**Take-out robot for injection moulding machines of 150 to 300 tf**

**Who it is for**
- Moulding shops that still unload mid-sized presses by hand. They order from our catalogue, and a fitter cranes the robot onto the press.

**What it is**
- A five-axis robot on the press's fixed platen, with one arm for the product and one for the runner.

**Targets**
- Volume: 300 a year.
- Load: 5 kg of gripper and part on the product arm, 0.5 kg on the runner arm.
- Product gripper's mounting face travels from 200 to 750 mm off the fixed mould face.
- Both arms dive at least 750 mm and set down at least 1,300 mm to the side.
- Parts leave the mould upright and are set down flat.
- Mould held open for 3.5 s at most; a shot every 8 s, three shifts.
- Nothing higher than 1,450 mm above the mounting face.
- Mass up to 250 kg.
- No floor space beside the press.
- A mould change recalls all five axes' positions, with no stops set by hand.

**Must fit**
- Platen adapter: six M16 threads, two rows 72 mm apart, 120 mm pitch. The pattern's centre lies 185 mm behind the fixed mould face.
- Three-phase 200 V; air at 0.49 MPa.
- Euromap 67 signals; stop circuit to Category 3. The customer fences the cell.

**Cost and our shop**
- Works cost: €15,000.
- We are a sheet-metal and machining shop.
- All moulds, dies and forms together: €30,000.
- Our press brake releases a channel only if its sides are under 250 mm.

## Design

**What the brief means in loads**

I estimate 130 kg moving sideways, of which the loaded product arm is 43 kg. Tools are lifted at up to 3 g. A runaway axis must stop without breaking the frame.

**Design decisions**

1. **Three levels of motion.** A traverse beam stands on the platen, a kick beam rides across it, and both arms hang from the kick beam. The runner always lies nearer the fixed mould face than the product, so the arms never need to pass. They share one pair of size 20 rails, 164 mm apart. A second pair would let them pass, but adds mass for nothing.

2. **A closed tube for the traverse beam.** With everything 1,260 mm beyond the foot, a 150 × 175 × 4 mm steel tube alone sags 130·9.81·1260³/(3·210,000·11.9·10⁶) = 0.34 mm. Twist matters more. The product arm, fully out, puts 43·9.81·1.07 = 450 N m on the tube. With J = 15.7·10⁶ mm⁴ that turns it 0.45 mrad, about 0.5 mm at the tool. An open channel of the same wall has J = 634·4³/3 = 13,500 mm⁴, over a thousand times softer. The base's side plates run out under the beam to y = 1,020 and stiffen it further.

3. **Rails that lie sideways.** Two size 25 rails lie on the outer faces of pads welded along the beam's top edges. The space between and above them stays free for the belt, the stops and a sensor's dog. The pads are milled after welding, from the faced foot, so weld distortion doesn't reach the rails.

4. **The traverse motor rides along.** An open 40 mm belt is clamped at both beam ends, and two rollers lift it round the motor's pulley. A rack would need grease above the set-down table. A 750 W servo on a 10:1 reducer gives 2.39·10·0.95/0.0407 = 557 N, and twice that at peak. Speed is 5,000/60/10·32·8 = 2,130 mm/s. The full 1,500 mm takes 1.5/2.13 + 2.13/8.6 = 0.95 s. At the stops, ½·130·2.13² + 1,114·0.025 = 323 J meets a 400 J shock absorber.

5. **Telescopic arms.** This is what the headroom decides. A one-piece mast must still fill its upper guide block, whose top is at 780 mm, when fully down. Raised for a 750 mm dive it would stand at 780 + 750 = 1,530 mm, over the limit. So each mast moves 425 mm, and a second belt moves an inner stage as far again: 850 mm at the tool.

6. **Lift drives.** The stage moves twice as far as the mast, so its weight counts double.
   - Product arm: (6 + 2·12)·9.81 = 294 N. A 1 kW servo at 5:1 gives 500 N, and 1,500 N at peak. Lifting at 3 g needs about 1,090 N.
   - Runner arm: (6 + 2·4)·9.81 = 137 N, against 200 N from 400 W.
   - Both motors have brakes, as the arms would otherwise fall.

7. **Kick drives.** Each arm has a 400 W servo with a 20 mm belt: 292 N, 584 N at peak, so 584/43 = 13.6 m/s² for the product arm. The axis is level, so I leave out holding brakes.

8. **An air cylinder turns the part.** Only two positions are needed, upright and flat, so a sixth servo would be money wasted. Two pistons of 32 mm on a 20 mm crank hold 0.49·2·804·0.020 = 15.8 N m. The full 5 kg, 80 mm from the pivot at 3 g, needs 5·4·9.81·0.08 = 15.7 N m. Deeper parts must be moved more gently.

9. **The cabinet hangs on the beam's end.** That takes no floor. Its centre is 617 mm from the foot's along the beam, on the far side, so it partly balances the carriage. It holds five amplifiers on one DC link. Two braking resistors stand beside the air outlets, downwind of the amplifiers.

10. **Proof that the mould is free.** An inductive sensor on each arm sees the inner stage itself near its top, so a broken doubling belt can't read as "up". Another, on the carriage, sees a steel strip on the beam only while the arms are beside the press. All three are wired straight to the safety unit, and a broken lead reads as "not free".

**How each family is made**

- *Base, beam and kick frame:* S235 plate and stock sections, laser-cut, folded or sawn, then welded. Only rail seats and mounting faces are milled. This needs no moulds or dies.
- *Masts and inner stages:* four 6063 extrusions. A 75 × 90 × 735 mm block weighs 13.4 kg, for a mast of about 4 kg, so dies pay back.
- *Plates, brackets and clamps:* mostly milled 6061. Dowels set the joints that square the axes.
- *Hood, 423 × 530 × 331 mm:* vacuum-formed ABS with 1.5° draft. An injection mould that size would eat too much of the tooling money.
- *Beam and tip caps:* small ABS injection mouldings.
- *Cabinet:* 1.5 mm 5052, with aluminium hinges and studs welded on. Its sides are 430 mm deep, beyond our brake as one U, so two halves are welded at the back. Its bracket is 12 mm 6061: about 25 kg hangs 226 mm beside it, and 25·9.81·0.226 = 55 N m twists it with only 10 MPa.
- *Arm covers and kick skin:* 5052 sheet, rolled and folded.
- *Bought:* servos, planetary reducers, guides, belts, pulleys, energy chains, shock absorbers, air parts and switchgear.

**Cables and hoses**

- Leads leave the cabinet's back, lie in a tray behind the beam and cross to the hood in one energy chain. Two chains on the kick beam serve the arms, and one behind each mast reaches its inner stage.
- Motor power leads lie in the traverse chain's outer layer, encoder leads in its inner one.
- Hoses leave the arm covers through open notches, so a cover comes off without unplugging anything.

**Order of assembly**

1. Weld base and beam, face the foot, mill the rail seats, paint.
2. Fit traverse rails, belt and stops, then cheeks, carriage plate and drive.
3. Bolt on the kick frame, squared by two dowels, then its drives and belts.
4. Fit the arm plates and lift drives. Build each telescope on the bench and hang it in.
5. Add the runner chuck, then wrist and tool.
6. Lay the chains with their leads, fit the covers and hood, then bolt on the cabinet and connect it.
7. Tension the belts, set the zeros, test the stop circuit.

For service, the belt guard is in two lengths that come off past the arms. The belts are tensioned by jack screws or eccentric idler sleeves.

**Check against the brief**

- *Load:* the drives carry 5 kg and 0.5 kg by calculation. The wrist has no reserve at 80 mm and 3 g, as its own bracket's weight takes up what is left. So from the first loaded run the controller must lift a full load at 2 g at most, which takes 5·3·9.81·0.08 = 11.8 N m. Grip to be tested.
- *Reach off the mould face:* met, 182 to 850 mm at the gripper's mounting face (200 to 750 asked). The cups stand 39 mm further out.
- *Dive:* met, 850 mm on both arms (at least 750).
- *Set-down to the side:* met, 1,500 mm (at least 1,300).
- *Upright to flat:* met, 90°.
- *Mould open:* planned at 0.8 + 0.5 + 0.2 + 0.5 + 1.0 = 3.0 s; to be tested.
- *Shot every 8 s, three shifts:* to be tested. At 10,800 shots a day, the life of guides, belts, reducers and chains has to be worked out.
- *Height:* met. Masts reach 1,254 mm, and the chain loops about 1,280 mm at overtravel, of 1,450 mm allowed.
- *Mass:* missed. My estimate is about 265 kg against 250 kg. In steel the cabinet and its bracket would weigh 32 kg, so I make them of aluminium, which saves 32·(1 − 2.7/7.85) = 21 kg. The welded steel that remains is cheap and stiff, but heavy. Before release the kick frame, about 28 kg of it, must become aluminium too: at equal thickness that saves 28·(1 − 2.7/7.85) = 18 kg and leaves about 247 kg, so close to the limit that the first robot must be weighed. The kick beam's welded stops must be thicker, as aluminium beside a weld has about half of S235's strength; their strength, the welds' life and the beam's sag have to be worked out anew, and the works cost may rise.
- *Floor space:* met. The platen alone carries the robot, with the cabinet 270 mm above the mounting face.
- *Craning:* two M12 threads on the beam and an M10 in the outer kick stop take eye bolts; their loads are still to be calculated.
- *Recalled positions:* met, five servos with absolute encoders.
- *Adapter, 200 V and 0.49 MPa:* met. Six 17.5 mm holes for M16 lie 72 × 120 mm apart, centred 185 mm behind the mould face; the servos run on 200 V, and the wrist is sized for 0.49 MPa.
- *Euromap 67 and Category 3:* provided for; to be tested.
- *Brake limit:* met. The deepest channel side is 220 mm, on the cabinet's halves, under 250 mm.
- *Cost and tooling:* not costed. Stock steel, the formed hood, the air wrist and shared arm pieces serve them. Before release, parts and shop hours must be priced against €15,000, and the hood's form, two cap moulds and four dies against €30,000. The hours also decide whether we can build 300 a year.

**Trade-offs I accept**

- The arms can't pass each other.
- Raised and upright, the lower cups clear the mounting face's level by only 82 mm; turned flat, by 156 mm. A tall part must be turned before it crosses a high guard. The customer still has to give the guard's height.
- With the product arm fully out, its chain loops almost 70 mm past the kick beam's tip.
- Without power, only the shorted motors slow the kicks before they reach their shock absorbers. Even unslowed, the product arm brings ½·43·1.95² = 82 J, and both arms head-on at most about 130 J, to a 150 J absorber.
- The braking resistors may run at about 160 °C, an estimate still to be tested. A guard of 1 mm galvanised sheet, slotted and folded, covers each, so that nobody who opens the cabinet can touch them: no opening is wider than 10 mm, too narrow for a finger. The guards' own heat and the air flow have to be tested with them.

The model doesn't have the change due before release yet: its kick frame is still steel, and its kick beam's stops are no thicker.

design.py (build123d, millimetres) builds the pieces and their assembly, and ends with product, the parts list, where each made piece names the folder of its shop programs. Its other words: bodies: what moves as one, the first standing still; joins: how the copies of a body hold; joints: a tree, each at 0 in the pose drawn; stops: copies that meet at the end of a range; loops: pins that close a linkage; couples: gears, screws, belts and cables; cables: drawn only; order: each copy with the way it comes from, and how far; show: about six seconds of the product at work; stands: false if it is held, hung or bolted down; mounted: what a wall, door or bench holds; yearly: how many are made in a year; spec: the ratings, loads, sizes and flows of such a product; drives: what moves each axis; tools: tool points with their payload. Part 1 of 6:

FILE: design.py
"""Five-axis take-out robot for injection moulding machines of 150 to 300 tf, with a product arm and a runner arm.

x runs along the kick beam, y along the traverse beam, z up. Heights count from the face that is bolted to the platen;
the assembly is lifted by PLATEN_Z, so that nothing lies below z = 0.
Pieces of the frame and the carriage are built about the traverse's home point, those of an arm about its mast's drive face.
"""

import math
from contextlib import contextmanager
from functools import cache
from typing import NamedTuple

from build123d import *


X, Y, Z = Vector(1, 0, 0), Vector(0, 1, 0), Vector(0, 0, 1)
CUT = Mode.SUBTRACT

# ---------------------------------------------------------------- standards

FINE_PITCH = {20: 1.5, 25: 1.5}
PITCH = {3: 0.5, 4: 0.7, 5: 0.8, 6: 1, 8: 1.25, 10: 1.5, 12: 1.75} | FINE_PITCH  # ISO 261
CLEARANCE = {3: 3.4, 4: 4.5, 5: 5.5, 6: 6.6, 8: 9, 10: 11}  # ISO 273 medium
COUNTERBORE = {3: 6.5, 4: 8, 5: 9.5, 6: 11, 8: 14, 10: 17.5}
HEAD = {3: 5.5, 4: 7, 5: 8.5, 6: 10, 8: 13, 10: 16, 12: 18}  # ISO 4762
KEY = {3: 2.5, 4: 3, 5: 4, 6: 5, 8: 6, 10: 8, 12: 10}
NUT = {4: (7, 3.2), 5: (8, 4.7), 6: (10, 5.2), 10: (16, 8.4)}  # ISO 4032, and ISO 10511 under its collar: across flats, height
LOCK_NUT_H = {4: 5, 5: 6.2, 6: 7, 10: 11.4}
WASHER = {4: (4.3, 9, 0.8), 6: (6.4, 12, 1.6), 10: (10.5, 20, 2), 12: (13, 24, 2.5)}  # ISO 7089
WELD_NUT = (4, 9, 3.5)  # DIN 929
CAP, BUTTON = "ISO4762", "ISO7380"
RAIL_PITCH, LEAD_IN, DOWEL_FIT, DOWEL_SLOT = 60, 0.3, 0.02, 2


class Screws(NamedTuple):
    """A pattern of screws: where the heads bear, the way the shanks point, and the thickness that they pass freely."""
    d: int
    length: float
    way: Vector
    heads: list
    grip: float
    sunk: float = 0
    kind: str = CAP


class Dowels(NamedTuple):
    """ISO 2338 pins across a joint: pressed into one piece by half their length, they point along way into the other."""
    d: int
    length: float
    way: Vector
    heads: list  # where they cross the joint's face

    def hole(self, tight):
        return round(self.d + (-DOWEL_FIT if tight else DOWEL_FIT), 2)


class Absorber(NamedTuple):
    """A hydraulic shock absorber with a threaded body, set with thread locker."""
    thread: int
    body: float
    stroke: float
    cap: tuple  # diameter, height
    joules: int  # in an emergency stop
    grams: int

    @property
    def length(self):
        return self.body + self.stroke + self.cap[1]


# At top speed and peak force the traverse brings 330 J, the product kick 90 J, the two arms head-on 130 J, and the product lift 125 J.
LARGE_ABSORBER, SMALL_ABSORBER = Absorber(25, 92, 25, (22, 10), 400, 290), Absorber(20, 88, 15, (17, 8), 150, 140)


class Guide(NamedTuple):
    """A profile rail and its ball block, to ISO 12090."""
    size: int
    rail: tuple  # width, height, waist
    hole: tuple  # screw, hole, counterbore, its depth
    height: float
    gap: float
    width: tuple  # flange, body, flange thickness
    length: tuple  # over the seals, steel body
    holes: tuple  # pitch along, pitch across, thread, depth
    grams: tuple  # rail a metre, block


GUIDE_15 = Guide(15, (15, 15, 11), (4, 4.5, 7.5, 5.3), 28, 4.3, (34, 34, 7), (61, 39), (26, 26, 4, 5), (1450, 180))
GUIDE_20 = Guide(20, (20, 17.5, 14.6), (5, 6, 9.5, 8.5), 30, 4.6, (44, 44, 8), (78, 50), (36, 32, 5, 6), (2210, 300))
GUIDE_25 = Guide(25, (23, 22, 16.6), (6, 7, 11, 9), 36, 5.5, (70, 47, 14), (84, 58), (45, 57, 8, 14), (3210, 590))


class Tooth(NamedTuple):
    """A belt profile to ISO 13050; back and land are measured from the cords."""
    pitch: float
    back: float
    land: float
    depth: float
    root: float
    tip: float
    groove: float


HTD5 = Tooth(5, 1.0, 0.6, 2.0, 3.0, 1.8, 3.2)
HTD8 = Tooth(8, 1.5, 0.7, 3.4, 5.0, 3.0, 5.2)
SQUEEZE = 0.1  # clamps and rollers press so far into the belt's back


class Servo(NamedTuple):
    """An AC servo motor on a planetary reducer with its pulley. Lengths run from the reducer's mounting face."""
    name: str
    watts: int
    torque: float
    brake: bool
    flange: tuple  # square, pilot, bolt circle, screw, shaft
    motor: tuple  # body, encoder
    ratio: int
    case: tuple  # diameter, length, pilot, bolt circle, screw
    nose: float
    shaft: tuple  # diameter, shoulder, key
    tooth: Tooth
    teeth: int
    belt: tuple  # width, middle
    grams: tuple  # motor, and the reducer's case with its gears and bearings
    rotor: float  # its inertia, kg cm2; the load's is 8 to 13 times as much
    limits: tuple  # the amplifier's: rpm, and peak over rated torque
    tension: int  # of the belt, N; no strand goes slack under the peak force
    radial: int  # what the reducer's bearings carry at the belt's middle, N


TRAVERSE_SERVO = Servo("Traverse", 750, 2.39, True, (80, 70, 90, 6, 19), (135, 30), 10, (80, 85, 50, 68, 6), 12, (19, 14, 6), HTD8, 32, (40, 40), (3300, 2100),
                       1.7, (5000, 2), 1100, 3500)
KICK_SERVO = Servo("Kick", 400, 1.27, False, (60, 50, 70, 5, 14), (62, 23), 5, (60, 56, 40, 52, 5), 12, (14, 16, 5), HTD5, 26, (20, 36), (1200, 880),
                   0.56, (4500, 2), 500, 1800)
PRODUCT_SERVO = Servo("Product lift", 1000, 3.18, True, (100, 95, 115, 8, 19), (148, 42), 5, (88, 145, 50, 70, 6), 5, (19, 8, 6), HTD5, 38, (30, 32), (5000, 2100),
                      2.5, (3000, 3), 1200, 4000)
RUNNER_SERVO = Servo("Runner lift", 400, 1.27, True, (60, 50, 70, 5, 14), (100, 25), 5, (60, 106, 40, 52, 5), 5, (14, 8, 5), HTD5, 38, (30, 32), (1600, 970),
                     0.6, (3000, 3), 500, 1800)
MOTOR_RPM, GEAR_EFFICIENCY, MOTOR_FLANGE_T, MOTOR_SHAFT_L = (3000, 6000), 0.95, 8, 28  # rpm: rated and highest
PULLEY_RIM, PULLEY_RECESS, END_WASHER = 2.7, (24, 8), (6.6, 22, 2)


class Roller(NamedTuple):
    """A plain roller on two ball bearings. Its screw draws washer, spacers, inner rings and sleeve into one stiff post."""
    d: float
    width: float
    bearing: tuple  # number, bore, outside, width, inner ring
    screw: float  # length


TRAVERSE_ROLLER = Roller(72, 44, (6201, 12, 32, 10, 18.5), 65)
LIFT_ROLLER = Roller(45, 34, (6301, 12, 37, 12, 19.5), 65)  # the product lift's belt puts 1200 N on each bearing, an eighth of its rating
ROLLER_SPACER, BEARING_GRIP, BUSH_GRIP = 3, 0.025, 0.04  # the outer rings turn under the load, so their seats are N7 and the bearings have C3 play


class Link(NamedTuple):
    """A link of an energy chain; seat is the height of its pins over the face that the end brackets stand on."""
    name: str
    pitch: float
    height: float
    width: float
    seat: float
    bracket: tuple  # length, screws from the pin, screws apart, their thread
    limit: float  # degrees that it bends against the next


SMALL_LINK = Link("Arm chain", 32, 38, 54, 21, (50, 36, 24, 4), 30)
LARGE_LINK = Link("Traverse chain", 48, 44, 80, 24, (70, 48, 40, 5), 36)
LINK_WALL, LINK_PIN, LINK_FLOOR = 3, 9, 6

# ---------------------------------------------------------------- strokes and the pose

TRAVERSE_STROKE, KICK_STROKE, LIFT_STROKE, FLIP, JAW_OPENING = 1500, 668, 850, 90, 20
TRAVERSE_SPARE, ARM_SPARE = 10, 5  # free travel between each end of a stroke and its shock absorber
MOULD_FACE, TOOL_NEAREST, RUNNER_NEAREST = 185, 182, 50  # the platen's adapter sets the mould face so far out that the runner arm's overtravel clears the carriage
HEIGHT, MAST_DROP = 1254, 85  # top of the raised masts; how far they stand below that
PAYLOAD_KG, AIR_MPA, JAW_TORQUE = 5, 0.49, 3
# The wrist holds 15.8 N m: the full payload, 80 from its pivot, lifted at 3 g. For deeper parts the controller lowers the acceleration.

# ---------------------------------------------------------------- base and traverse beam

BEAM_W, BEAM_H, BEAM_WALL, BEAM_R, BEAM_Z = 150, 175, 4, 9, 270
BEAM_Y0, BEAM_Y1, BEAM_CAP, CAP_R, CAP_WALL, CAP_DRAFT = -322, 1702, 18, 16, 3, 1
CAP_TAB, CAP_TAB_SET = 18, 8.5  # how far the tabs reach into the tube, and lie under its outside
BEAM_TOP, BEAM_MID = BEAM_Z + BEAM_H, (BEAM_Y0 + BEAM_Y1) / 2
PAD_X, PAD_W, PAD_H, PAD_L, PAD_SHOULDER = 72, 20, 28, 1980, 2.5  # the rails lie sideways on the pads' outer faces, each against a shoulder above it
TRAVERSE_RAIL_L, TRAVERSE_RAIL_Z = 1960, BEAM_TOP + 12.5
BASE_X, BASE_T, FOOT_Y, FOOT_T, STRUT_T, STRUT_L = 72, 5, 180, 18, 4, 868
BASE_HEEL, BASE_TOE = (-226, BEAM_Z), (1020, 256)
BASE_WINDOW = (-31, 148, 24, 132)
BASE_TRIANGLE = [(222, 256, 4), (288, 184, 12), (600, 256, 4)]
STRUT_ANGLE = math.degrees(math.atan2(BASE_TOE[1], BASE_TOE[0] - FOOT_Y))
BULKHEAD_Y = 165
PLATEN_BOLTS = (72, 120, 17.5)  # six M16 into the platen's adapter: pitch across, pitch along, hole
ANCHOR_W, ANCHOR_L, ANCHOR_TOP, ANCHOR_TRAVEL = 68, 48, 465.5, 8
POST_T, POST_FOOT, POST_NECK, POST_TOP, POST_SET, BUFFER_AT = 20, 26, (39, 479), 503, 65, (57, 488)  # POST_SET: from the absorber's tip to its post
LIFTING_BOSS, LIFTING_BOSSES = (22, 24, 12), [(-35, -160), (35, 1400)]  # diameter, height, thread; a third eye bolt goes into the outer kick stop
JACK_LUG, JACK_LUG_X, JACK_LUG_Y, JACK_L = (14, 16), 28.5, -268, 30  # the lug: side and length
SEAT_STOCK = 1  # what is milled off the rails' seats after welding
TRAVERSE_BELT_BACK = 457.6
TRAVERSE_BELT_LAND = TRAVERSE_BELT_BACK - HTD8.back - HTD8.land
TRAY_X, TRAY_Y, TRAY_T, TRAY_LIP, TRAY_PORT = -254, (-120, 482), 1.5, (44, 22), (-125, 350, 24, 24, 12)  # the first of the tray's lengths
TRAY_COUNT, TRAY_GAP, TRAY_SCREW_PITCH, TRAY_SLOT = 3, 2, 260, 9
STRIKER_X, STRIKER_Y, STRIKER_Z = (46, 76), (-40, 50), 476
REGULATOR_AT = (-BASE_X, 185, 205)
SENSOR_H, SENSOR_GAP = 9, 2
ZONE_DOG_Y, ZONE_DOG_T, ZONE_DOG_W, ZONE_DOG_Z, ZONE_DOG_TRAVEL = (335, 1275), 2, 21, 453, 80  # the stretch of the traverse that lies beside the press

# ---------------------------------------------------------------- cabinet

CAB_X0, CAB_X1, CAB_Y0, CAB_Y1, CAB_H, CAB_T = -527, -87, -832, -402, 600, 1.5
CAB_TOP, CAB_MID = BEAM_Z + CAB_H, (CAB_X0 + CAB_X1) / 2
DOOR_Y, DOOR_DEPTH, LID_LIP = -860, 26, 16
DOOR_SEAL, FILTER_T = (13, 7, 1), 6  # the seal: width, thickness, squeeze
VENT_Y, VENT_Z, VENT_SLOT, VENT_PITCH, VENT_COUNT = -704, (509, 697), (17, 5), (22, 9.2), (5, 10)
SWITCH_AT = (-443, 347)
BRACKET_T = 12
BRACKET = [(-615, BEAM_Z), (-130, BEAM_Z), (-130, 388, 5), (-296, 388, 8), (-296, 442, 5), (-356, 442, 8), (-414, 562, 8), (-414, 843, 3), (-615, 843, 3)]
PANEL_Y, PANEL_T, PANEL_X, PANEL_Z, PANEL_GAP = -418.5, 5, (-505, -109), (400, 850), 15
CABLE_PORT = (-208, 358, 84, 44, 12)  # x, z, width, height, radius in the cabinet's back
SOCKETS = {"Supply gland": (-470, 25, 1.5), "Press socket": (-405, 40, 1.5), "Pendant socket": (-340, 25, 1.5), "Fence socket": (-285, 20, 1.5)}  # x, thread, pitch
SOCKET_Z, HINGE_Z, HINGE, FAN = 335, (380, 760), (10, 50, 6), (120, 25, 105)
EARTH_STUDS, EARTH_STUD = [(-150, CAB_Y1 - CAB_T, 310), (-470, DOOR_Y + CAB_T, 440)], (6, 12)
LEAD_CLAMP, CLAMP_STUD, SWITCH_LEADS = (40, 16, 18), (6, 25, 10, 2), ((-11, 11), (11, 8))  # each lead: its place in the clamp, its diameter
DOOR_TABS, DOOR_TAB, DOOR_TAB_PLAY, DOOR_SWING = [(-400, 1), (-130, 1), (-130, -1)], (30, 22, 5), 1.2, 202  # each tab: x, and top or bottom
CONTROL_BOARD, CONTROL_BOARD_AT = (160, 110), (-405, 590)
ARM_BOARD, BOARD_T, BOARD_HOLE, BOARD_EDGE, BOARD_SPACER = (90, 60), 1.6, 3.2, 5, 10
# Switchgear on the panel: width, height, depth, grams, places
SWITCHGEAR = {
    "Large amplifier": (68, 150, 175, 1500, [(-455, 750), (-375, 750)]),
    "Small amplifier": (42, 150, 165, 900, [(-308, 750), (-254, 750), (-200, 750)]),
    "Power supply": (60, 110, 115, 900, [(-275, 585)]),
    "Safety unit": (45, 100, 110, 320, [(-210, 585)]),
    "Safety relay": (22, 100, 110, 180, [(-124, 585)]),
    "Damper amplifier": (32, 100, 90, 260, [(-155, 585)]),
    "Breaker": (54, 80, 72, 360, [(-445, 462)]),
    "Line filter": (60, 80, 70, 600, [(-372, 462)]),
    "Contactor": (45, 75, 90, 400, [(-302, 462), (-245, 462)]),
    "Terminal block": (70, 50, 40, 160, [(-170, 462)]),
}
EAR_T, EAR = 2, 7
RESISTOR, RESISTOR_FEET = (175, 60, 30), (215, 200, 16, 15)  # a braking resistor's body; length over its feet, their holes apart, their width and height
RESISTOR_Z, RESISTOR_STUD = (402, 804), (6, 12, 10, 2)  # they stand on the wall beside the air outlets, downwind of the amplifiers
RESISTOR_GUARD = (90, 38, 53, 6, 1)  # inside a resistor's guard: half its length, half its width, its height; where its sides begin; its thickness
# Where the plugs stand on the boards
CONTROL_PLUGS = {"supply": (-58, -44), "fans": (-34, -44), "product arm": (14, -44), "runner arm": (44, -44), "safety": (68, -10),
                 "damper": (68, 20), "amplifiers": (40, 44), "press": (-30, 44), "pendant": (-68, 5)}
ARM_PLUGS = {"bus": (-24, 1), "valve": (-2, 1), "ejector": (20, 1), "gripper": (14, -1)}

# ---------------------------------------------------------------- traverse carriage and hood

CARRIAGE_X, CARRIAGE_Y, CARRIAGE_Z, CARRIAGE_T = 122, (-280, 160), 505, 30
CARRIAGE_TOP = CARRIAGE_Z + CARRIAGE_T
CARRIAGE_EAR = (182, -125)  # it reaches out under the kick beam's root
CARRIAGE_WINDOW, CARRIAGE_POCKET = (-40, 28, -36, 136), (-78, 78, -105, -50)
CHEEK_X0, CHEEK_Z0, CHEEK_L, CHEEK_Y, CHEEK_GROOVE, CHEEK_COVER_T = 80, 395, 380, -60, 71, 1.5
CHEEK_ROOF = CARRIAGE_Z - TRAVERSE_RAIL_Z - CHEEK_GROOVE / 2
TRAVERSE_BLOCKS = 270  # apart
DRIVE_X, DRIVE_T, DRIVE_Y, DRIVE_Z, DRIVE_ROLLERS = -40, 15, 100, 600, (6, 94)
DRIVE_FOOT, DRIVE_FOOT_T = -86, 12
HOOD_X, HOOD_Y, HOOD_Z, HOOD_TOP, HOOD_DRAFT, HOOD_R, HOOD_WALL = (-393, 30), (-340, 190), 539, 870, 1.5, 10, 2.5
SCOOP, SCOOP_END, SCOOP_R = (80, 864, 108), -110, 5  # centre and radius of the hollow that the runner arm's chain rolls into
HOOD_MOUTH = (-314, -84, 763)
FLOOR_T, FLOOR_LIP, FLOOR_MOUTH, FLOOR_PORT = 4, 28, (-106, -274, 163), (-310, -185, 60, 86, 12)

# ---------------------------------------------------------------- kick beam

KICK_Z, KICK_H, KICK_TIP, KICK_BACK = 540, 220, 1265, -109
KICK_TOP, KICK_MID = KICK_Z + KICK_H, KICK_Z + KICK_H / 2
SKIN_X, SKIN_Y, KICK_TAPER, SKIN_T, SKIN_R, CROWN, CROWN_R = (10, 1247), -300, 5.3, 1.5, 6, 14, 700
SKIN_TOP = 140  # width of the top flange, which must pass under the brake's ram
FRAME_X, CHANNEL_X0, FRAME_Z, FRAME_T, FRAME_SET = (-250, 1235), -130, (547, KICK_TOP - SKIN_T), 3, 6
WEB_Y, WEB_T, BAR_T, BAR_Z, BAR_SHOULDER, BAR_X0, TIP_PLATE_T = -145, 5, 12, (-13, 12), 2, 35, 6  # each rail rests on a shoulder of its bar
KICK_RAIL_Z, KICK_RAIL_X = (568, 732), (57, 1233)
KICK_STOP_T, KICK_BUFFER_Y, KICK_BUFFER_Z, BUFFER_BLOCK, BUFFER_SEAT = 20, -127, 783, (45, 37, 42), 25  # the absorbers run just above the beam, behind the chains
TIP_BOSS = (13, 8.5, 9)  # the tip cap's bosses: diameter, recess, floor
KICK_FOOT = [(-88, -262), (180, -262), (180, WEB_Y), (40, WEB_Y, 6), (40, -114), (-88, -114)]
KICK_PORT = (670, -174.5, 200, 35, 12)  # where the cables rise to the chains
FRAME_EARTH, KICK_EARTH = (-BEAM_W / 2, -90, 295), (-160, WEB_Y - WEB_T, 590)
MOTOR_PLATE_X, MOTOR_PLATE_Y, MOTOR_PLATE_T, MOTOR_PLATE_H = (-248, -72), -88, 12, 144
KICK_IDLER_X, IDLER_BORE, KICK_IDLER_L, DOUBLING_IDLER_L, ECCENTRIC = 1160, 8, 30.5, 27, 1
IDLER_WASHER = (8.4, 23, 4)  # DIN 6340; it carries a kick idler's sleeve across the web's slot
SLIDE_X, SLIDE_T, SLIDE_H, TENSION = (1148, 1200), 14, 22, 8
GUARD_X, GUARD_L, GUARD_Y, GUARD_T, GUARD_H, GUARD_POSTS = (287, 842), 554, -110, 1.5, 68, 514  # in two lengths, so that each comes off past the arms
FENCE_X, FENCE_Y, FENCE_H, FENCE_T = (568, 756), -222, 43, 2
KICK_CHAIN_Y = -171


# ---------------------------------------------------------------- arms; w runs from the mast's drive face toward its motor

class Arm(NamedTuple):
    name: str
    hand: int  # the way that w points along x
    x: float  # of the mast's drive face
    inner: float  # width of the inner stage
    plate: list
    blocks: tuple
    servo: Servo
    pulley: tuple  # w, z
    cover: float
    kick_pulley: tuple  # x, z
    chain: tuple  # fixed pin's x, links, links in the bend, straight links before it
    shelf: float  # middle of the chain's shelf
    seat: tuple  # of the lift's reducer: square, screws apart, their thread
    buffers: tuple  # the kick's shock absorbers: w of the tip, and the way that it points
    service: float  # how far the mast is run down to bring its key holes over the kick clamp's screws
    rib: float  # width of the part of the mast's front that stands forward


PLATE_Y, PLATE_Z, PLATE_T = -103, KICK_Z + 2, 15
PLATE_BACK = PLATE_Y + PLATE_T
PRODUCT = Arm("Product", 1, 609, 36, [(-107, 520), (20, 520), (20, PLATE_Z, 10), (200, PLATE_Z), (200, 955), (-8, 955), (-8, 878, 10), (-107, 878)],
              (-67, 100), PRODUCT_SERVO, (90, 869), 200, (-120, 676), (840, 22, 8, 5), 42, (98, 82, 6), ((-127, -1), (138, 1)), 170, 53)
RUNNER = Arm("Runner", -1, 322, 28, [(-99, PLATE_Z), (116, PLATE_Z), (116, 935), (-39, 935), (-39, 810, 10), (-99, 810)],
             (-50, 55), RUNNER_SERVO, (79, 842), 116, (-200, 624), (492, 22, 7, 10.5), 11, (66, 53, 5), ((36, 1),), 220, 33)
ARMS = (PRODUCT, RUNNER)
KICK_CLAMP_W, CLAMP_L, CLAMP_T, JAW_L, JAW_T, KEY_HOLE = -44, 60, 10, 45, 6, 7
SEAT_Y, SEAT_FLOOR, SEAT_SUNK = -55, 14, 6  # the lift's reducer reaches through the plate to this face, close to the belt
MAST_RAIL_W = -22  # the rail lies in a step of the mast's front
UPRIGHT_W, UPRIGHT_Y, UPRIGHT_Z, UPRIGHT_H, UPRIGHT_BLOCKS = (MAST_RAIL_W + GUIDE_15.height, 64), -43, 674, 206, 152
UPRIGHT_WAIST, UPRIGHT_RELIEF = (28, 100), (26, -47.5)  # w and length of the hollow between the guide blocks; w and y of the step that the belt's anchors pass
UPRIGHT_SLOT_DEPTH = 10  # for its second dowel
OUTRIGGER_T, OUTRIGGER_H, OUTRIGGER_Y = 8, 60, 120
MAST_L, MAST_SIDE, MAST_CHANNEL, MAST_LEG, MAST_WALL = 735, -75, 28, 18, (5, 8)
MAST_FRONT, MAST_SHOULDER, MAST_STEP, MAST_BOX, MAST_BACK = -81, -72, -46, -38, 9
MAST_Z = HEIGHT - MAST_DROP - MAST_L
MAST_RAIL_Y, MAST_RAIL_L, INNER_RAIL_Y, INNER_RAIL_L = -64, 680, -10, 640
INNER_BLOCKS, MAST_FOOT_T, RAIL_STOP_L, RAIL_STOP_HOLE = (81, 181), 5, 26, 19
CHANNEL_Y = (MAST_FRONT + MAST_WALL[0], MAST_BOX - MAST_WALL[0])
MAST_STRIKER_L, MAST_STRIKER_HOLE = 32, (17, 20)  # the hole: from the mast's far side, and from its end
LIFT_STOP_W, LIFT_STOP_BACK, LIFT_STOP_SEAT, LIFT_STOP_GAP = -99, -40, 28, 2  # the gap lies between it and the mast
LIFT_BUFFER_W, LIFT_BUFFER_Y, ARM_SENSOR_W = MAST_SIDE + 13, sum(CHANNEL_Y) / 2, -89
STAGE_CATCH, CATCH_T = [(-MAST_LEG, 70, 3), (0, 70, 3), (0, 120, 3), (-44, 120), (-44, 104, 3)], 6
STAGE_DOG, STAGE_DOG_Z = (20, 24, 70, 2), 188  # its face, leg, length and thickness
LIFT_BELT_Y, LIFT_BELT_BACK, LIFT_ANCHOR, LIFT_CLAMP_L, LIFT_CLAMP_TOP, LIFT_SLOT = -23, 16, (46, 45), 40, 20, (5, 11)
LIFT_BELT_LAND = LIFT_BELT_BACK - HTD5.back - HTD5.land
DOUBLING_W, DOUBLING_Y, DOUBLING_END, DOUBLING_BELT, IDLER_TEETH, DOUBLING_JAW_W = -9, 24.5, 25, 15, 26, 29
IDLER_R = IDLER_TEETH * HTD5.pitch / math.tau
INNER_FACE, INNER_D, INNER_L, INNER_WALL = -MAST_LEG - GUIDE_15.height, 66, 683, (3, 5, 6)
INNER_Z = MAST_Z - MAST_DROP - ARM_SPARE - SMALL_ABSORBER.stroke - 2
INNER_RAIL_Z, INNER_CLAMP_Z, PLUG_L, PLUG_PLAY = 363, 627, 35, 0.15
COVER_W0, COVER_T, HOSE_NOTCH_AT = 30, 1.5, (98, 610, 32, 8)  # the notch: its end's w, z, height, radius
COVER_PORT = (91, 14, 44, 14, 6)  # a spare port in the product cover's floor, with a blind plug: w, y, length, width, radius
COVER_BACK, COVER_TOP = 39, 1012
COVER = [(PLATE_Y, KICK_Z), (COVER_BACK, KICK_Z, 8), (COVER_BACK, 860, 550), (-6, COVER_TOP, 70), (PLATE_BACK, COVER_TOP, COVER_T), (PLATE_BACK, 958)]  # y, z, inner radius
SHELF_L, SHELF_T, SHELF_Y, SHELF_LEG = 100, 4, -200, 28
CHAIN_GUARD_X, CHAIN_GUARD_Y, CHAIN_GUARD_H, CHAIN_GUARD_T = (-16, 57), (-204, -140), 58, 2  # from the middle of the runner arm's shelf
LIFT_CHAIN_Y, VALVE_AT, EJECTOR_AT = 93, (90, 690), (160, 690)

# ---------------------------------------------------------------- wrist, tool and chuck

WRIST_X, WRIST_Y, WRIST_CAP_T, CYLINDER_T, CYLINDER_L = 504, 70, 12, 40, 135
CYLINDER_TOP = INNER_Z - WRIST_CAP_T
BORE, ROD, RODS_Y, CRANK = 32, 12, 50, 20  # the crank pin lies CRANK behind and below the pivot
ROD_X, YOKE_Z, YOKE_T, PISTON_T = WRIST_X + CYLINDER_T / 2, 98, 14, 12
PIVOT, PIVOT_D, PIVOT_BUSH, LUG_R, LUG_Y = (WRIST_X + CYLINDER_T, 55), 10, 12, 13, 24
CRANK_PIN, CLEVIS_PIN, PIN_D, LINK_BUSH = (PIVOT[0] - CRANK, PIVOT[1] - CRANK), (ROD_X, 81), 8, 10
HOSE_NOTCH, ELBOW_X, ELBOWS_Y = (545, 558, 37), 549, (50, 59, 67)
COLUMN_T, COLUMN_Y, FORK_Y, LINK_T, LINK_R = 12, 36, (24.2, 34.5), 6, 9
TOOL_FACE, TOOL_PLATE, TOOL_T, TOOL_HUB_Z = 574, (10, 42, 26, 115), 12, 70
TOOL_ARM_W, TOOL_KNEE, TOOL_EYE, TOOL_EDGE_R, TOOL_BLEND = 15, (22, 42), 14.5, 5, 14  # the knee: y at which an upper and a lower arm would meet, and the radius that joins them
TOOL_WEB_T, TOOL_WEB_Z = 6, (35, 99)
CUPS, CUP_D, CUP_H = [(y, z) for z in (135, -60) for y in (-95, 95)], 56, 19
STEM = (10, 20, 16, 8, 8, 9)  # thread, its length, collar, its height, spigot, its length
STEM_HEAD = (12, 3)  # the cup is buttoned over it
DAMPER = (20, 90, 195, 305)
CHUCK_X = RUNNER.x - INNER_FACE + RUNNER.inner / 2
CHUCK_Y, CHUCK_BAR, CHUCK_BAR_Y, CHUCK_PLUG_T, CHUCK_PLUG_Y = -35, 20, (-80, 75), 10, 47
CHUCK_BAR_Z, HOLDER_Y, HOLDER_T = INNER_Z - CHUCK_PLUG_T - CHUCK_BAR, (-46, 20), 10
CHUCK_TOP, CHUCK_STEP, CHUCK_PORT_Z, JAW_Z, CHUCK_TIP = CHUCK_BAR_Z - HOLDER_T, 208, 216, 198, 122
CHUCK_BODY, CHUCK_NECK, CHUCK_PAD = (16, 18), (11, 15), (16, 25)  # cylinder and neck: width and depth; the toothed pads: width and length

BARB, MANIFOLD, JAW_PIVOT, JAW_TONGUE = (3, 3, 9), (5, 5, 18, 18), (3, 190), 5
PLATEN_Z = CUP_D / 2 - CUPS[-1][1]  # the lower cups hang so far below the platen's top

PRODUCT_KICK = (MOULD_FACE + TOOL_NEAREST - TOOL_FACE, MOULD_FACE + TOOL_NEAREST + KICK_STROKE - TOOL_FACE)
RUNNER_KICK = (MOULD_FACE + RUNNER_NEAREST - CHUCK_X, MOULD_FACE + RUNNER_NEAREST + KICK_STROKE - CHUCK_X)
MAST_RANGE = (MAST_DROP - LIFT_STROKE / 2, MAST_DROP)  # the inner stage moves as far again, which gives the tool its 850


def to_stops(stroke, spare=ARM_SPARE):
    return stroke[0] - spare, stroke[1] + spare


KICK_STOP_X = (RUNNER.x + to_stops(RUNNER_KICK)[0] - RUNNER.buffers[0][0] - KICK_STOP_T / 2, PRODUCT.x + to_stops(PRODUCT_KICK)[1] + PRODUCT.buffers[1][0] + KICK_STOP_T / 2)
TRAVERSE_TIPS = [y + end for y, end in zip(STRIKER_Y, to_stops((0, TRAVERSE_STROKE), TRAVERSE_SPARE))]
LIFT_TIPS = (MAST_Z + MAST_STRIKER_L + to_stops(MAST_RANGE)[1], MAST_Z + MAST_L - MAST_STRIKER_L + to_stops(MAST_RANGE)[0])
LIFT_STOP_Z, LIFT_STOP_L = sum(LIFT_TIPS) / 2, LIFT_TIPS[1] - LIFT_TIPS[0] - 2 * (SMALL_ABSORBER.length - LIFT_STOP_SEAT)


# ---------------------------------------------------------------- energy chains

class Chain(NamedTuple):
    """A chain that leaves its fixed pin along `way`, and bends back toward `rise`."""
    name: str
    link: Link
    start: Vector
    way: Vector
    rise: Vector
    links: int
    bend: int
    straight: float

    def headings(self, moved=0):
        """Each link's heading in degrees, once the moving end has gone so far along `way`."""
        first = self.straight + moved / (2 * self.link.pitch)

        def swept(s):
            s -= first
            return 0 if s < 0 else s * s / 2 if s < self.bend else self.bend * (s - self.bend / 2)
        return [180 / self.bend * (swept(k + 1) - swept(k)) for k in range(self.links)]

    def turns(self, moved=0):
        headings = self.headings(moved)
        return [b - a for a, b in zip([0, *headings], headings)]

    def frames(self):
        """A plane at each pin: x along the link, z toward the inside of the bend."""
        at, planes = self.start, []
        for heading in [*self.headings(), 180]:
            c, s = math.cos(math.radians(heading)), math.sin(math.radians(heading))
            planes.append(Plane(at, self.way * c + self.rise * s, self.rise * c - self.way * s))
            at += planes[-1].x_dir * self.link.pitch
        return planes

    def span(self):
        return (self.frames()[-1].origin - self.start).dot(self.rise)


def kick_chain(arm):
    x, *links = arm.chain
    return Chain(f"{arm.name.lower()} kick chain", SMALL_LINK, Vector(x, KICK_CHAIN_Y, KICK_TOP + SMALL_LINK.seat), X * arm.hand, Z, *links)


def lift_chain(arm):
    start = Vector(arm.x + arm.hand * (UPRIGHT_W[1] - SMALL_LINK.seat), LIFT_CHAIN_Y, UPRIGHT_Z + SMALL_LINK.bracket[1])
    return Chain(f"{arm.name.lower()} lift chain", SMALL_LINK, start, Z, X * -arm.hand, 23, 6, 12)


def shelf_top(arm):
    return KICK_TOP + kick_chain(arm).span()


TRAVERSE_CHAIN = Chain("traverse chain", LARGE_LINK, Vector(CABLE_PORT[0], 696, 0), Y, Z, 24, 5, 2)
TRAY_Z = CARRIAGE_TOP - 2 * LARGE_LINK.seat - TRAVERSE_CHAIN.span()
TRAVERSE_CHAIN = TRAVERSE_CHAIN._replace(start=TRAVERSE_CHAIN.start + Z * (TRAY_Z + LARGE_LINK.seat))
HANGER_W = UPRIGHT_W[1] - lift_chain(PRODUCT).span()
HANGER_Z = lift_chain(PRODUCT).frames()[-1].origin.Z - SMALL_LINK.bracket[1] - INNER_Z
HANGER_T, HANGER_H = 6, 44


# ---------------------------------------------------------------- screw patterns
# Every screw in a tapped hole of the carriage, the kick beam or an arm is set with medium thread locker, as is each pulley's end screw.

def grid(xs, ys, zs):
    xs, ys, zs = (v if isinstance(v, (list, tuple)) else [v] for v in (xs, ys, zs))
    return [(x, y, z) for x in xs for y in ys for z in zs]


def pair(middle, apart):
    return [middle - apart / 2, middle + apart / 2]


def rail_holes(length, middle=0):
    count = int((length - 16) // RAIL_PITCH) + 1
    return [middle + (k - (count - 1) / 2) * RAIL_PITCH for k in range(count)]


def rail_screws(guide, length, screw):
    grip = guide.rail[1] - guide.hole[3]
    return Screws(guide.hole[0], screw, -Z, grid(rail_holes(length), 0, grip), grip)


def placed(screws, place):
    """The pattern as it lies once its piece stands at that place."""
    plane = Plane(place)
    return screws._replace(way=plane.from_local_coords(screws.way) - plane.origin, heads=[tuple(plane.from_local_coords(h)) for h in screws.heads])


def on_arm(screws, arm, z=0):
    return screws._replace(way=Vector(arm.hand * screws.way.X, screws.way.Y, screws.way.Z), heads=[(arm.x + arm.hand * w, y, h + z) for w, y, h in screws.heads])


def frame(at, x_dir, z_dir):
    return Location(Plane(at, x_dir, z_dir))


def bracket_screws(link, end, length, more=0):
    """The two screws of a chain's end bracket; end is -1 at the fixed end and 1 at the moving one."""
    return Screws(link.bracket[3], length, -Z, grid(end * link.bracket[1], pair(0, link.bracket[2]), LINK_FLOOR - link.seat), LINK_FLOOR + more)


def chain_ends(chain, outside=False):
    """Places of the two end brackets; the moving one stands on the bend's inside unless it hangs."""
    first, last = chain.frames()[0], chain.frames()[-1]
    return Location(first), Location(last) * Rot(0 if outside else 180, 0, 0)


def reducer_screws(servo, plate, sunk=0):
    apart, grip = servo.case[3] / math.sqrt(2), plate - sunk
    return Screws(servo.case[4], 25 if grip > 12 else 20, -Z, grid(pair(0, apart), pair(0, apart), grip), grip, sunk)


def motor_screws(servo):
    apart = servo.flange[2] / math.sqrt(2)
    return Screws(servo.flange[3], 16 if servo.flange[3] == 5 else 20, Z, grid(pair(0, apart), pair(0, apart), -servo.case[1] - MOTOR_FLANGE_T), MOTOR_FLANGE_T)


def pulley_end(servo):
    return servo.belt[1] + servo.belt[0] / 2 + 1.5


def end_screw(servo):
    """Draws the pulley against the shoulder of the reducer's shaft."""
    return Screws(6, 16, -Z, [(0, 0, pulley_end(servo) - PULLEY_RECESS[1] + END_WASHER[2])], END_WASHER[2] + 0.5)


def axle(roller):
    """The screw of a roller whose washer stands on z = 0."""
    stack = roller.width + 2 * ROLLER_SPACER
    return Screws(roller.bearing[1], roller.screw, -Z, [(0, 0, stack)], stack)


def absorber_seat(size, depth):
    """The thread that an absorber is screwed into; its body begins at z = 0, and its tip points along z."""
    return Screws(size.thread, depth, -Z, [(0, 0, depth)], 0)


def seat_screws(arm):
    _, apart, d = arm.seat
    return Screws(d, 50, -Z, grid(pair(0, apart), pair(0, apart), SEAT_FLOOR - 7), SEAT_Y - PLATE_BACK + SEAT_FLOOR - 7, 7)


def board_screws(size):
    return Screws(3, 16, -Z, grid(pair(0, size[0] - 2 * BOARD_EDGE), pair(0, size[1] - 2 * BOARD_EDGE), BOARD_T), BOARD_T + BOARD_SPACER)


def ear_screws(height):
    return Screws(4, 8, -Z, grid(0, pair(0, height + 2 * EAR), EAR_T), EAR_T)


BOTH_ENDS = [Pos(0, BEAM_MID, 0) * Rot(0, 0, turn) * Pos(0, -BEAM_MID, 0) for turn in (0, 180)]
BOTH_CHEEKS = [Pos(0, CHEEK_Y, 0) * Rot(0, 0, turn) for turn in (0, 180)]
TRAVERSE_RAIL = frame((PAD_X, BEAM_MID, TRAVERSE_RAIL_Z), Y, X)
TRAVERSE_RAIL_SCREWS = placed(rail_screws(GUIDE_25, TRAVERSE_RAIL_L, 25), TRAVERSE_RAIL)
CAP_SCREWS = Screws(4, 12, -Z, grid(pair(0, 104), BEAM_Y0 + 10, BEAM_TOP), 0, kind=BUTTON)  # their tips pin the cap's tabs
ANCHOR_SCREWS = Screws(6, 35, -Z, grid(pair(0, 54), pair(BEAM_Y0 + ANCHOR_L / 2, 26), ANCHOR_TOP + WASHER[6][2]), ANCHOR_TOP + WASHER[6][2] - BEAM_TOP + BEAM_WALL)
JACK_HEAD_Y = BEAM_Y0 + ANCHOR_L + JACK_L
ANCHOR_JACKS = Screws(6, JACK_L, -Y, grid(pair(0, 2 * JACK_LUG_X), JACK_HEAD_Y, BEAM_TOP + JACK_LUG[0] / 2), JACK_HEAD_Y - JACK_LUG_Y - JACK_LUG[1])
ZONE_DOG_SCREWS = Screws(4, 10, -X, grid(PAD_W - PAD_X + ZONE_DOG_T + WASHER[4][2], (480, 840, 1200), 461), ZONE_DOG_T + WASHER[4][2], kind=BUTTON)
TRAVERSE_BUFFERS = [frame((BUFFER_AT[0], y - side * LARGE_ABSORBER.length, BUFFER_AT[1]), X, Y * side) for y, side in zip(TRAVERSE_TIPS, (1, -1))]
STOP_POSTS = [Pos(0, y - side * (POST_SET + POST_T / 2), 0) for y, side in zip(TRAVERSE_TIPS, (1, -1))]
TRAYS = [Pos(0, k * (TRAY_Y[1] - TRAY_Y[0] + TRAY_GAP), 0) for k in range(TRAY_COUNT)]
TRAY_SCREWS = Screws(4, 8, X, grid(-BEAM_W / 2 - TRAY_T, [sum(TRAY_Y) / 2 + k * TRAY_SCREW_PITCH for k in (-1, 0, 1)], TRAY_Z + 28), TRAY_T, kind=BUTTON)
TRAY_CHAIN_SCREWS = placed(bracket_screws(LARGE_LINK, -1, 16, TRAY_T), chain_ends(TRAVERSE_CHAIN)[0])
FLOOR_CHAIN_SCREWS = placed(bracket_screws(LARGE_LINK, 1, 20, FLOOR_T), chain_ends(TRAVERSE_CHAIN, True)[1])
REGULATOR = frame(REGULATOR_AT, -Y, -X)
REGULATOR_SCREWS = Screws(6, 10, -Z, grid(pair(0, 64), -30, 3), 3)

BRACKET_BOLTS = Screws(10, 30, X, grid(CAB_X1, (-280, -160), (305, 362)), BRACKET_T + BEAM_WALL)
CABINET_BOLTS = Screws(10, 30, -X, grid(CAB_X1 + BRACKET_T + 2, (-597, -436), (305, 565, 825)), BRACKET_T + 2 + CAB_T)
CABLE_GUARD_SCREWS = Screws(4, 20, -X, grid(CAB_X1 + BRACKET_T, -378, (295, 430)), BRACKET_T + CAB_T, kind=BUTTON)
PANEL_SCREWS = Screws(6, 30, -Y, grid(pair(CAB_MID, 372), CAB_Y1, (412, 838)), CAB_T + PANEL_GAP + PANEL_T, kind=BUTTON)
DOOR_SCREW = Screws(5, 8, -Z, [(0, CAB_Y0 - 13, CAB_H / 2)], CAB_T + DOOR_TAB_PLAY, kind=BUTTON)
DOOR_TAB_PLACES = [Pos(x, 0, BEAM_Z + CAB_H / 2) * Rot(0, 90 - 90 * up, 0) for x, up in DOOR_TABS]
FAN_SCREWS = Screws(4, 16, X, [h for z in VENT_Z for h in grid(CAB_X0, pair(VENT_Y, FAN[2]), pair(z, FAN[2]))], CAB_T + FILTER_T, kind=BUTTON)
WALL_CLAMP, DOOR_CLAMP = frame((CAB_X0 + CAB_T, -790, 360), Y, X), frame((SWITCH_AT[0], DOOR_Y + CAB_T, 480), X, Y)
FANS = [frame((CAB_X0 + CAB_T + FILTER_T, VENT_Y, z), Y, X) for z in VENT_Z]
RESISTORS = [frame((CAB_X1 - CAB_T - RESISTOR_STUD[3], VENT_Y, z), Y, -X) for z in RESISTOR_Z]
RESISTOR_STUDS = grid(CAB_X1 - CAB_T, pair(VENT_Y, RESISTOR_FEET[1]), RESISTOR_Z)


def on_panel(x, z, rise=0):
    return frame((x, PANEL_Y - PANEL_T - rise, z), X, -Y)


CONTROL_BOARD_PLACE = on_panel(*CONTROL_BOARD_AT, BOARD_SPACER)

CHEEK_FACE = PAD_X + GUIDE_25.height
CHEEK_BLOCK_SCREWS = Screws(8, 16, -X, grid(CHEEK_FACE + 5.5, [y for b in pair(0, TRAVERSE_BLOCKS) for y in pair(b, GUIDE_25.holes[0])], pair(TRAVERSE_RAIL_Z, GUIDE_25.holes[1])), 5.5, 8.5)
CHEEK_SCREWS = Screws(8, 30, -Z, grid(98, pair(0, 336) + pair(0, 120), CARRIAGE_TOP - 10), CARRIAGE_T - 10, 10)
CHEEK_COVER_SCREWS = [Screws(5, 10, Y * -end, grid(95, end * (CHEEK_L / 2 + CHEEK_COVER_T), (406, 499)), CHEEK_COVER_T) for end in (-1, 1)]
CHEEK_DOWELS = Dowels(8, 20, -Z, grid(98, pair(0, 228), CARRIAGE_Z))  # only the front cheek is pinned; the rear one finds its place on its rail
STRIKER_SCREWS = Screws(8, 35, Z, grid(sum(STRIKER_X) / 2, pair(sum(STRIKER_Y) / 2, 62), STRIKER_Z + 9), CARRIAGE_Z - STRIKER_Z - 9, 9)
STRIKER_DOWELS = Dowels(8, 20, -Z, grid(sum(STRIKER_X) / 2, pair(sum(STRIKER_Y) / 2, 22), CARRIAGE_Z))
DRIVE_SCREWS = Screws(8, 25, -Z, grid((-74, -54), (DRIVE_Y - 54, DRIVE_Y + 26), CARRIAGE_TOP + DRIVE_FOOT_T), DRIVE_FOOT_T)
DRIVE_SUNK = 7
TRAVERSE_DRIVE = frame((DRIVE_X, DRIVE_Y, DRIVE_Z), Z, X)
TRAVERSE_ROLLERS = [frame((DRIVE_X + DRIVE_T, y, TRAVERSE_BELT_BACK + TRAVERSE_ROLLER.d / 2 - SQUEEZE), Y, X) for y in DRIVE_ROLLERS]
ROOT_BOLTS = Screws(10, 40, Z, grid(160, (-250, -208, -166), CARRIAGE_Z), CARRIAGE_T)
HEEL_BOLTS = Screws(10, 30, -Z, grid((-62, -22, 18), -128, FRAME_Z[0]), FRAME_Z[0] - CARRIAGE_TOP)
FOOT_DOWELS = Dowels(8, 20, Z, [(160, -229, CARRIAGE_TOP), (-42, -128, CARRIAGE_TOP)])  # they square the kick beam to the traverse
TRANSPORT_HOLE = Screws(6, 12, Y, [(94, CARRIAGE_Y[0], CARRIAGE_Z + CARRIAGE_T / 2)], 0)  # for the shipping strap
EDGE_SCREW = Screws(4, 10, Y, [(-30, CARRIAGE_Y[0] - WASHER[4][2], CARRIAGE_Z + 21)], WASHER[4][2], kind=BUTTON)  # takes the grounding lead of an ioniser or other accessory
FLOOR_SCREWS = Screws(5, 12, -Z, grid(-114, [-240 + 95 * k for k in range(5)], CARRIAGE_TOP + FLOOR_T), FLOOR_T, kind=BUTTON)
HOOD_LEAN = math.tan(math.radians(HOOD_DRAFT))
HOOD_SCREWS = [Screws(4, 8, Vector(0, side, -HOOD_LEAN).normalized(), grid((-330, -30), y + side * 16 * HOOD_LEAN, HOOD_Z + 16), HOOD_WALL, kind=BUTTON) for side, y in zip((1, -1), HOOD_Y)]
ZONE_SENSOR = frame((-58, -255, CARRIAGE_Z), X, -Z)
SENSOR_SCREWS = Screws(3, 10, -Z, grid(0, pair(-6, 12), 4), 4)

KICK_RAIL_L = KICK_RAIL_X[1] - KICK_RAIL_X[0]
KICK_RAIL = frame((sum(KICK_RAIL_X) / 2, WEB_Y + BAR_T, 0), X, Y)
KICK_RAIL_SCREWS = placed(rail_screws(GUIDE_20, KICK_RAIL_L, 20), KICK_RAIL)
BUFFER_BLOCK_X = (BUFFER_SEAT - BUFFER_BLOCK[0], BUFFER_SEAT)
BUFFER_BLOCK_SCREWS = Screws(6, 20, -Y, grid(pair(sum(BUFFER_BLOCK_X) / 2, 32), PLATE_BACK - 7, pair(0, 30)), PLATE_T - 7, 7)
KICK_BUFFER = frame((0, KICK_BUFFER_Y, 0), Y, X)
MOTOR_PLATE_SCREWS = Screws(6, 70, -Y, grid((MOTOR_PLATE_X[0] + 12, MOTOR_PLATE_X[1] - 12), MOTOR_PLATE_Y, pair(KICK_MID, MOTOR_PLATE_H - 18)), MOTOR_PLATE_Y - WEB_Y + WEB_T)
KICK_BELT_Z = [arm.kick_pulley[1] for arm in ARMS]
KICK_BELT_Y = MOTOR_PLATE_Y - KICK_SERVO.belt[1]
GUARDS = [Pos(x, 0, 0) for x in GUARD_X]
GUARD_SCREWS = Screws(4, 45, -Y, grid(pair(0, GUARD_POSTS), GUARD_Y + GUARD_T, KICK_BELT_Z), GUARD_Y + GUARD_T - WEB_Y, kind=BUTTON)
KICK_IDLER_Y = WEB_Y + IDLER_WASHER[2]
KICK_AXLE = Screws(8, 50, -Y, [(KICK_IDLER_X, KICK_IDLER_Y + KICK_IDLER_L, 0)], KICK_IDLER_L + IDLER_WASHER[2] + WEB_T, kind=BUTTON)
JACK_SCREW = Screws(5, 50, -X, [(FRAME_X[1] + TIP_PLATE_T, WEB_Y - WEB_T - SLIDE_T / 2, 0)], FRAME_X[1] + TIP_PLATE_T - SLIDE_X[1])
TIP_CAP_SCREWS = Screws(4, 16, -X, grid(FRAME_X[1] + TIP_PLATE_T + TIP_BOSS[2], WEB_Y + 5, pair(KICK_MID, 120)), TIP_BOSS[2])
SKIN_SCREWS = Screws(3, 6, -Z, [(x, y, KICK_TOP) for x, y in ((90, -255), (260, -240), (430, -225), (950, -180), (1190, -164))], SKIN_T, kind=BUTTON)
FENCE_SCREWS = Screws(3, 8, -Z, grid((588, 668), FENCE_Y + 13, KICK_TOP + FENCE_T), FENCE_T + SKIN_T, kind=BUTTON)
KICK_CHAIN_SCREWS = [placed(bracket_screws(SMALL_LINK, -1, 16, SKIN_T + FRAME_T), chain_ends(kick_chain(arm))[0]) for arm in ARMS]


def kick_drive(arm):
    return frame((arm.kick_pulley[0], MOTOR_PLATE_Y, arm.kick_pulley[1]), -X, -Y)


def kick_clamp(arm, w=KICK_CLAMP_W):
    """The clamp stands on the belt's cords: the product arm takes its belt's upper run, the runner arm its belt's lower one."""
    return Pos(w, KICK_BELT_Y, arm.kick_pulley[1] + arm.hand * IDLER_R) * Rot(0, 90 - 90 * arm.hand, 0)


def buffer_blocks(arm, hand=1):
    """Each block stands where its absorber's body begins; hand turns w into x."""
    return [Pos(hand * (w - way * SMALL_ABSORBER.length), 0, KICK_BUFFER_Z) * Rot(0, 90 - 90 * way * hand, 0) for w, way in arm.buffers]


def arm_sensor(hand=1):
    """It stands upright on the lift stop's back; hand turns w into x."""
    return frame((hand * ARM_SENSOR_W, LIFT_STOP_BACK, 6), -X, Y)


def from_ends(z):
    return z, MAST_L - z


def stage_dog(arm):
    return Pos(INNER_FACE - arm.inner, 0, STAGE_DOG_Z)

def kick_block_screws(arm):
    return Screws(5, 14, -Y, grid([w for b in arm.blocks for w in pair(b, GUIDE_20.holes[0])], PLATE_BACK - 6, [z for r in KICK_RAIL_Z for z in pair(r, GUIDE_20.holes[1])]), PLATE_T - 6, 6)


def lift_drive(arm):
    return frame((arm.pulley[0], SEAT_Y, arm.pulley[1]), -X, Y)


def cover_screws(arm):
    return Screws(4, 10, -X, grid(arm.cover + COVER_T, PLATE_Y + PLATE_T / 2, (626, 790, 915)), COVER_T, kind=BUTTON)


def earth_screw(arm):
    return Screws(4, 8, -Z, [(4, PLATE_Y + PLATE_T / 2, max(corner[1] for corner in arm.plate))], 0, kind=BUTTON)


def shelf_place(arm):
    return Pos(arm.shelf, 0, shelf_top(arm))


def on_plate(w, z):
    return frame((w, PLATE_BACK, z), -X, Y)


KICK_JAW_Y = (-KICK_SERVO.belt[0] / 2 - 0.5, KICK_SERVO.belt[0] / 2 + 9)  # clamp and jaw lie open toward the web, and slide onto the belt together
KICK_JAW_SCREWS = Screws(4, 16, Z, grid(pair(0, 35), KICK_JAW_Y[1] - 4.5, -HTD5.land - JAW_T), JAW_T)
KICK_CLAMP_SCREWS = Screws(5, 20, -Y, grid(pair(0, 16), PLATE_BACK - 6 - KICK_BELT_Y, HTD5.back + CLAMP_T / 2), PLATE_T - 6, 6)
DOUBLING_JAW_SCREWS = Screws(3, 12, Z, grid(pair(0, 35), pair(0, DOUBLING_JAW_W - 8), -HTD5.land - JAW_T), JAW_T)
UPRIGHT_SCREWS = Screws(6, 50, -Y, grid(46, UPRIGHT_Y - 7, (-50, 0, 50)) + grid(55, UPRIGHT_Y - 7, pair(0, UPRIGHT_BLOCKS)), UPRIGHT_Y - 7 - PLATE_BACK, 7)
UPRIGHT_DOWELS = Dowels(6, 16, Y, grid(36, PLATE_BACK, pair(0, 50)))  # they set the mast upright
UPRIGHT_BLOCK_SCREWS = Screws(4, 40, -X, grid(UPRIGHT_W[0] + 36, pair(MAST_RAIL_Y, GUIDE_15.holes[1]), [z for b in pair(0, UPRIGHT_BLOCKS) for z in pair(b, GUIDE_15.holes[0])]),
                              36, UPRIGHT_W[1] - UPRIGHT_W[0] - 36)
LIFT_ROLLERS = [frame((LIFT_BELT_BACK + LIFT_ROLLER.d / 2 - SQUEEZE, UPRIGHT_Y, z), -X, Y) for z in pair(0, UPRIGHT_BLOCKS)]
OUTRIGGER_FACE = UPRIGHT_W[1] + OUTRIGGER_T
OUTRIGGER_SCREWS = Screws(8, 20, -X, grid(OUTRIGGER_FACE, -70, pair(0, 38)), OUTRIGGER_T, kind=BUTTON)
FIXED_CLAMP_SCREWS = Screws(5, 20, -X, grid(OUTRIGGER_FACE, DOUBLING_Y - 3, pair(0, 24)), OUTRIGGER_T)
OUTRIGGER_CHAIN_SCREWS = Screws(SMALL_LINK.bracket[3], 12, X, grid(UPRIGHT_W[1] - LINK_FLOOR, pair(LIFT_CHAIN_Y, SMALL_LINK.bracket[2]), 0), LINK_FLOOR)
ARM_BOARD_PLACE = frame((OUTRIGGER_FACE + BOARD_SPACER, -10, 0), Y, X)
FIXED_JAW = frame((DOUBLING_W + IDLER_R, DOUBLING_Y, 0), -Z, X)
MOVING_JAW = frame((DOUBLING_W - IDLER_R, DOUBLING_Y, 0), Z, -X)
MOVING_CLAMP_SCREWS = Screws(5, 14, -X, grid(INNER_FACE + 8.5, DOUBLING_Y - 1, pair(0, 56)), 8.5, 8)
HANGER_SCREWS = Screws(5, 12, -Y, grid(-67, INNER_D / 2 + HANGER_T, pair(0, 26)), HANGER_T)
HANGER_CHAIN_SCREWS = Screws(SMALL_LINK.bracket[3], 12, X, grid(HANGER_W - LINK_FLOOR, pair(LIFT_CHAIN_Y, SMALL_LINK.bracket[2]), 0), LINK_FLOOR)
SHELF_SCREWS = Screws(5, 12, Y, grid(pair(0, 70), PLATE_Y - SHELF_T, SHELF_LEG - 11), SHELF_T)
SHELF_CHAIN_SCREWS = Screws(SMALL_LINK.bracket[3], 10, -Z, grid(pair(0, 50), pair(KICK_CHAIN_Y, SMALL_LINK.bracket[2]), LINK_FLOOR), LINK_FLOOR)
CHAIN_GUARD_SCREWS = Screws(4, 6, Z, grid((-8, 42), SHELF_Y + 6, -SHELF_T - CHAIN_GUARD_T), CHAIN_GUARD_T, kind=BUTTON)
VALVE_SCREWS = Screws(4, 40, -Z, grid(0, pair(0, 36), 26), 26)
LIFT_STOP_SCREWS = Screws(8, 35, -Y, grid(ARM_SENSOR_W, PLATE_BACK + 21, pair(0, 50)), 21, LIFT_STOP_BACK - PLATE_BACK - 21)
LIFT_BUFFERS = [frame((LIFT_BUFFER_W, LIFT_BUFFER_Y, way * (LIFT_STOP_L / 2 - LIFT_STOP_SEAT)), X, Z * way) for way in (-1, 1)]
STAGE_DOG_Y = LIFT_STOP_BACK + SENSOR_H + SENSOR_GAP
STAGE_DOG_SCREWS = Screws(3, 6, X, grid(-STAGE_DOG[3], STAGE_DOG_Y + 15, pair(0, 44)), STAGE_DOG[3], kind=BUTTON)

MAST_RAIL = frame((MAST_RAIL_W, MAST_RAIL_Y, MAST_L / 2), -Z, X)
MAST_RAIL_SCREWS = placed(rail_screws(GUIDE_15, MAST_RAIL_L, 16), MAST_RAIL)
RAIL_STOP_W = MAST_RAIL_W + GUIDE_15.rail[1] / 2
RAIL_STOP_SCREWS = Screws(4, 30, Y, grid(RAIL_STOP_W, MAST_SHOULDER + 3, from_ends(RAIL_STOP_HOLE)), MAST_STEP - MAST_SHOULDER - 3, 3)
MAST_STRIKER_SCREWS = [Screws(6, 16, way, grid(MAST_SIDE + MAST_STRIKER_HOLE[0], y, from_ends(MAST_STRIKER_HOLE[1])), MAST_WALL[0] + PLUG_PLAY, kind=BUTTON)
                       for y, way in ((MAST_FRONT, Y), (MAST_BOX, -Y))]
CATCH_SCREWS = Screws(6, 16, -Y, grid(-MAST_LEG / 2, MAST_BACK + CATCH_T, (81, 110)), CATCH_T, kind=BUTTON)
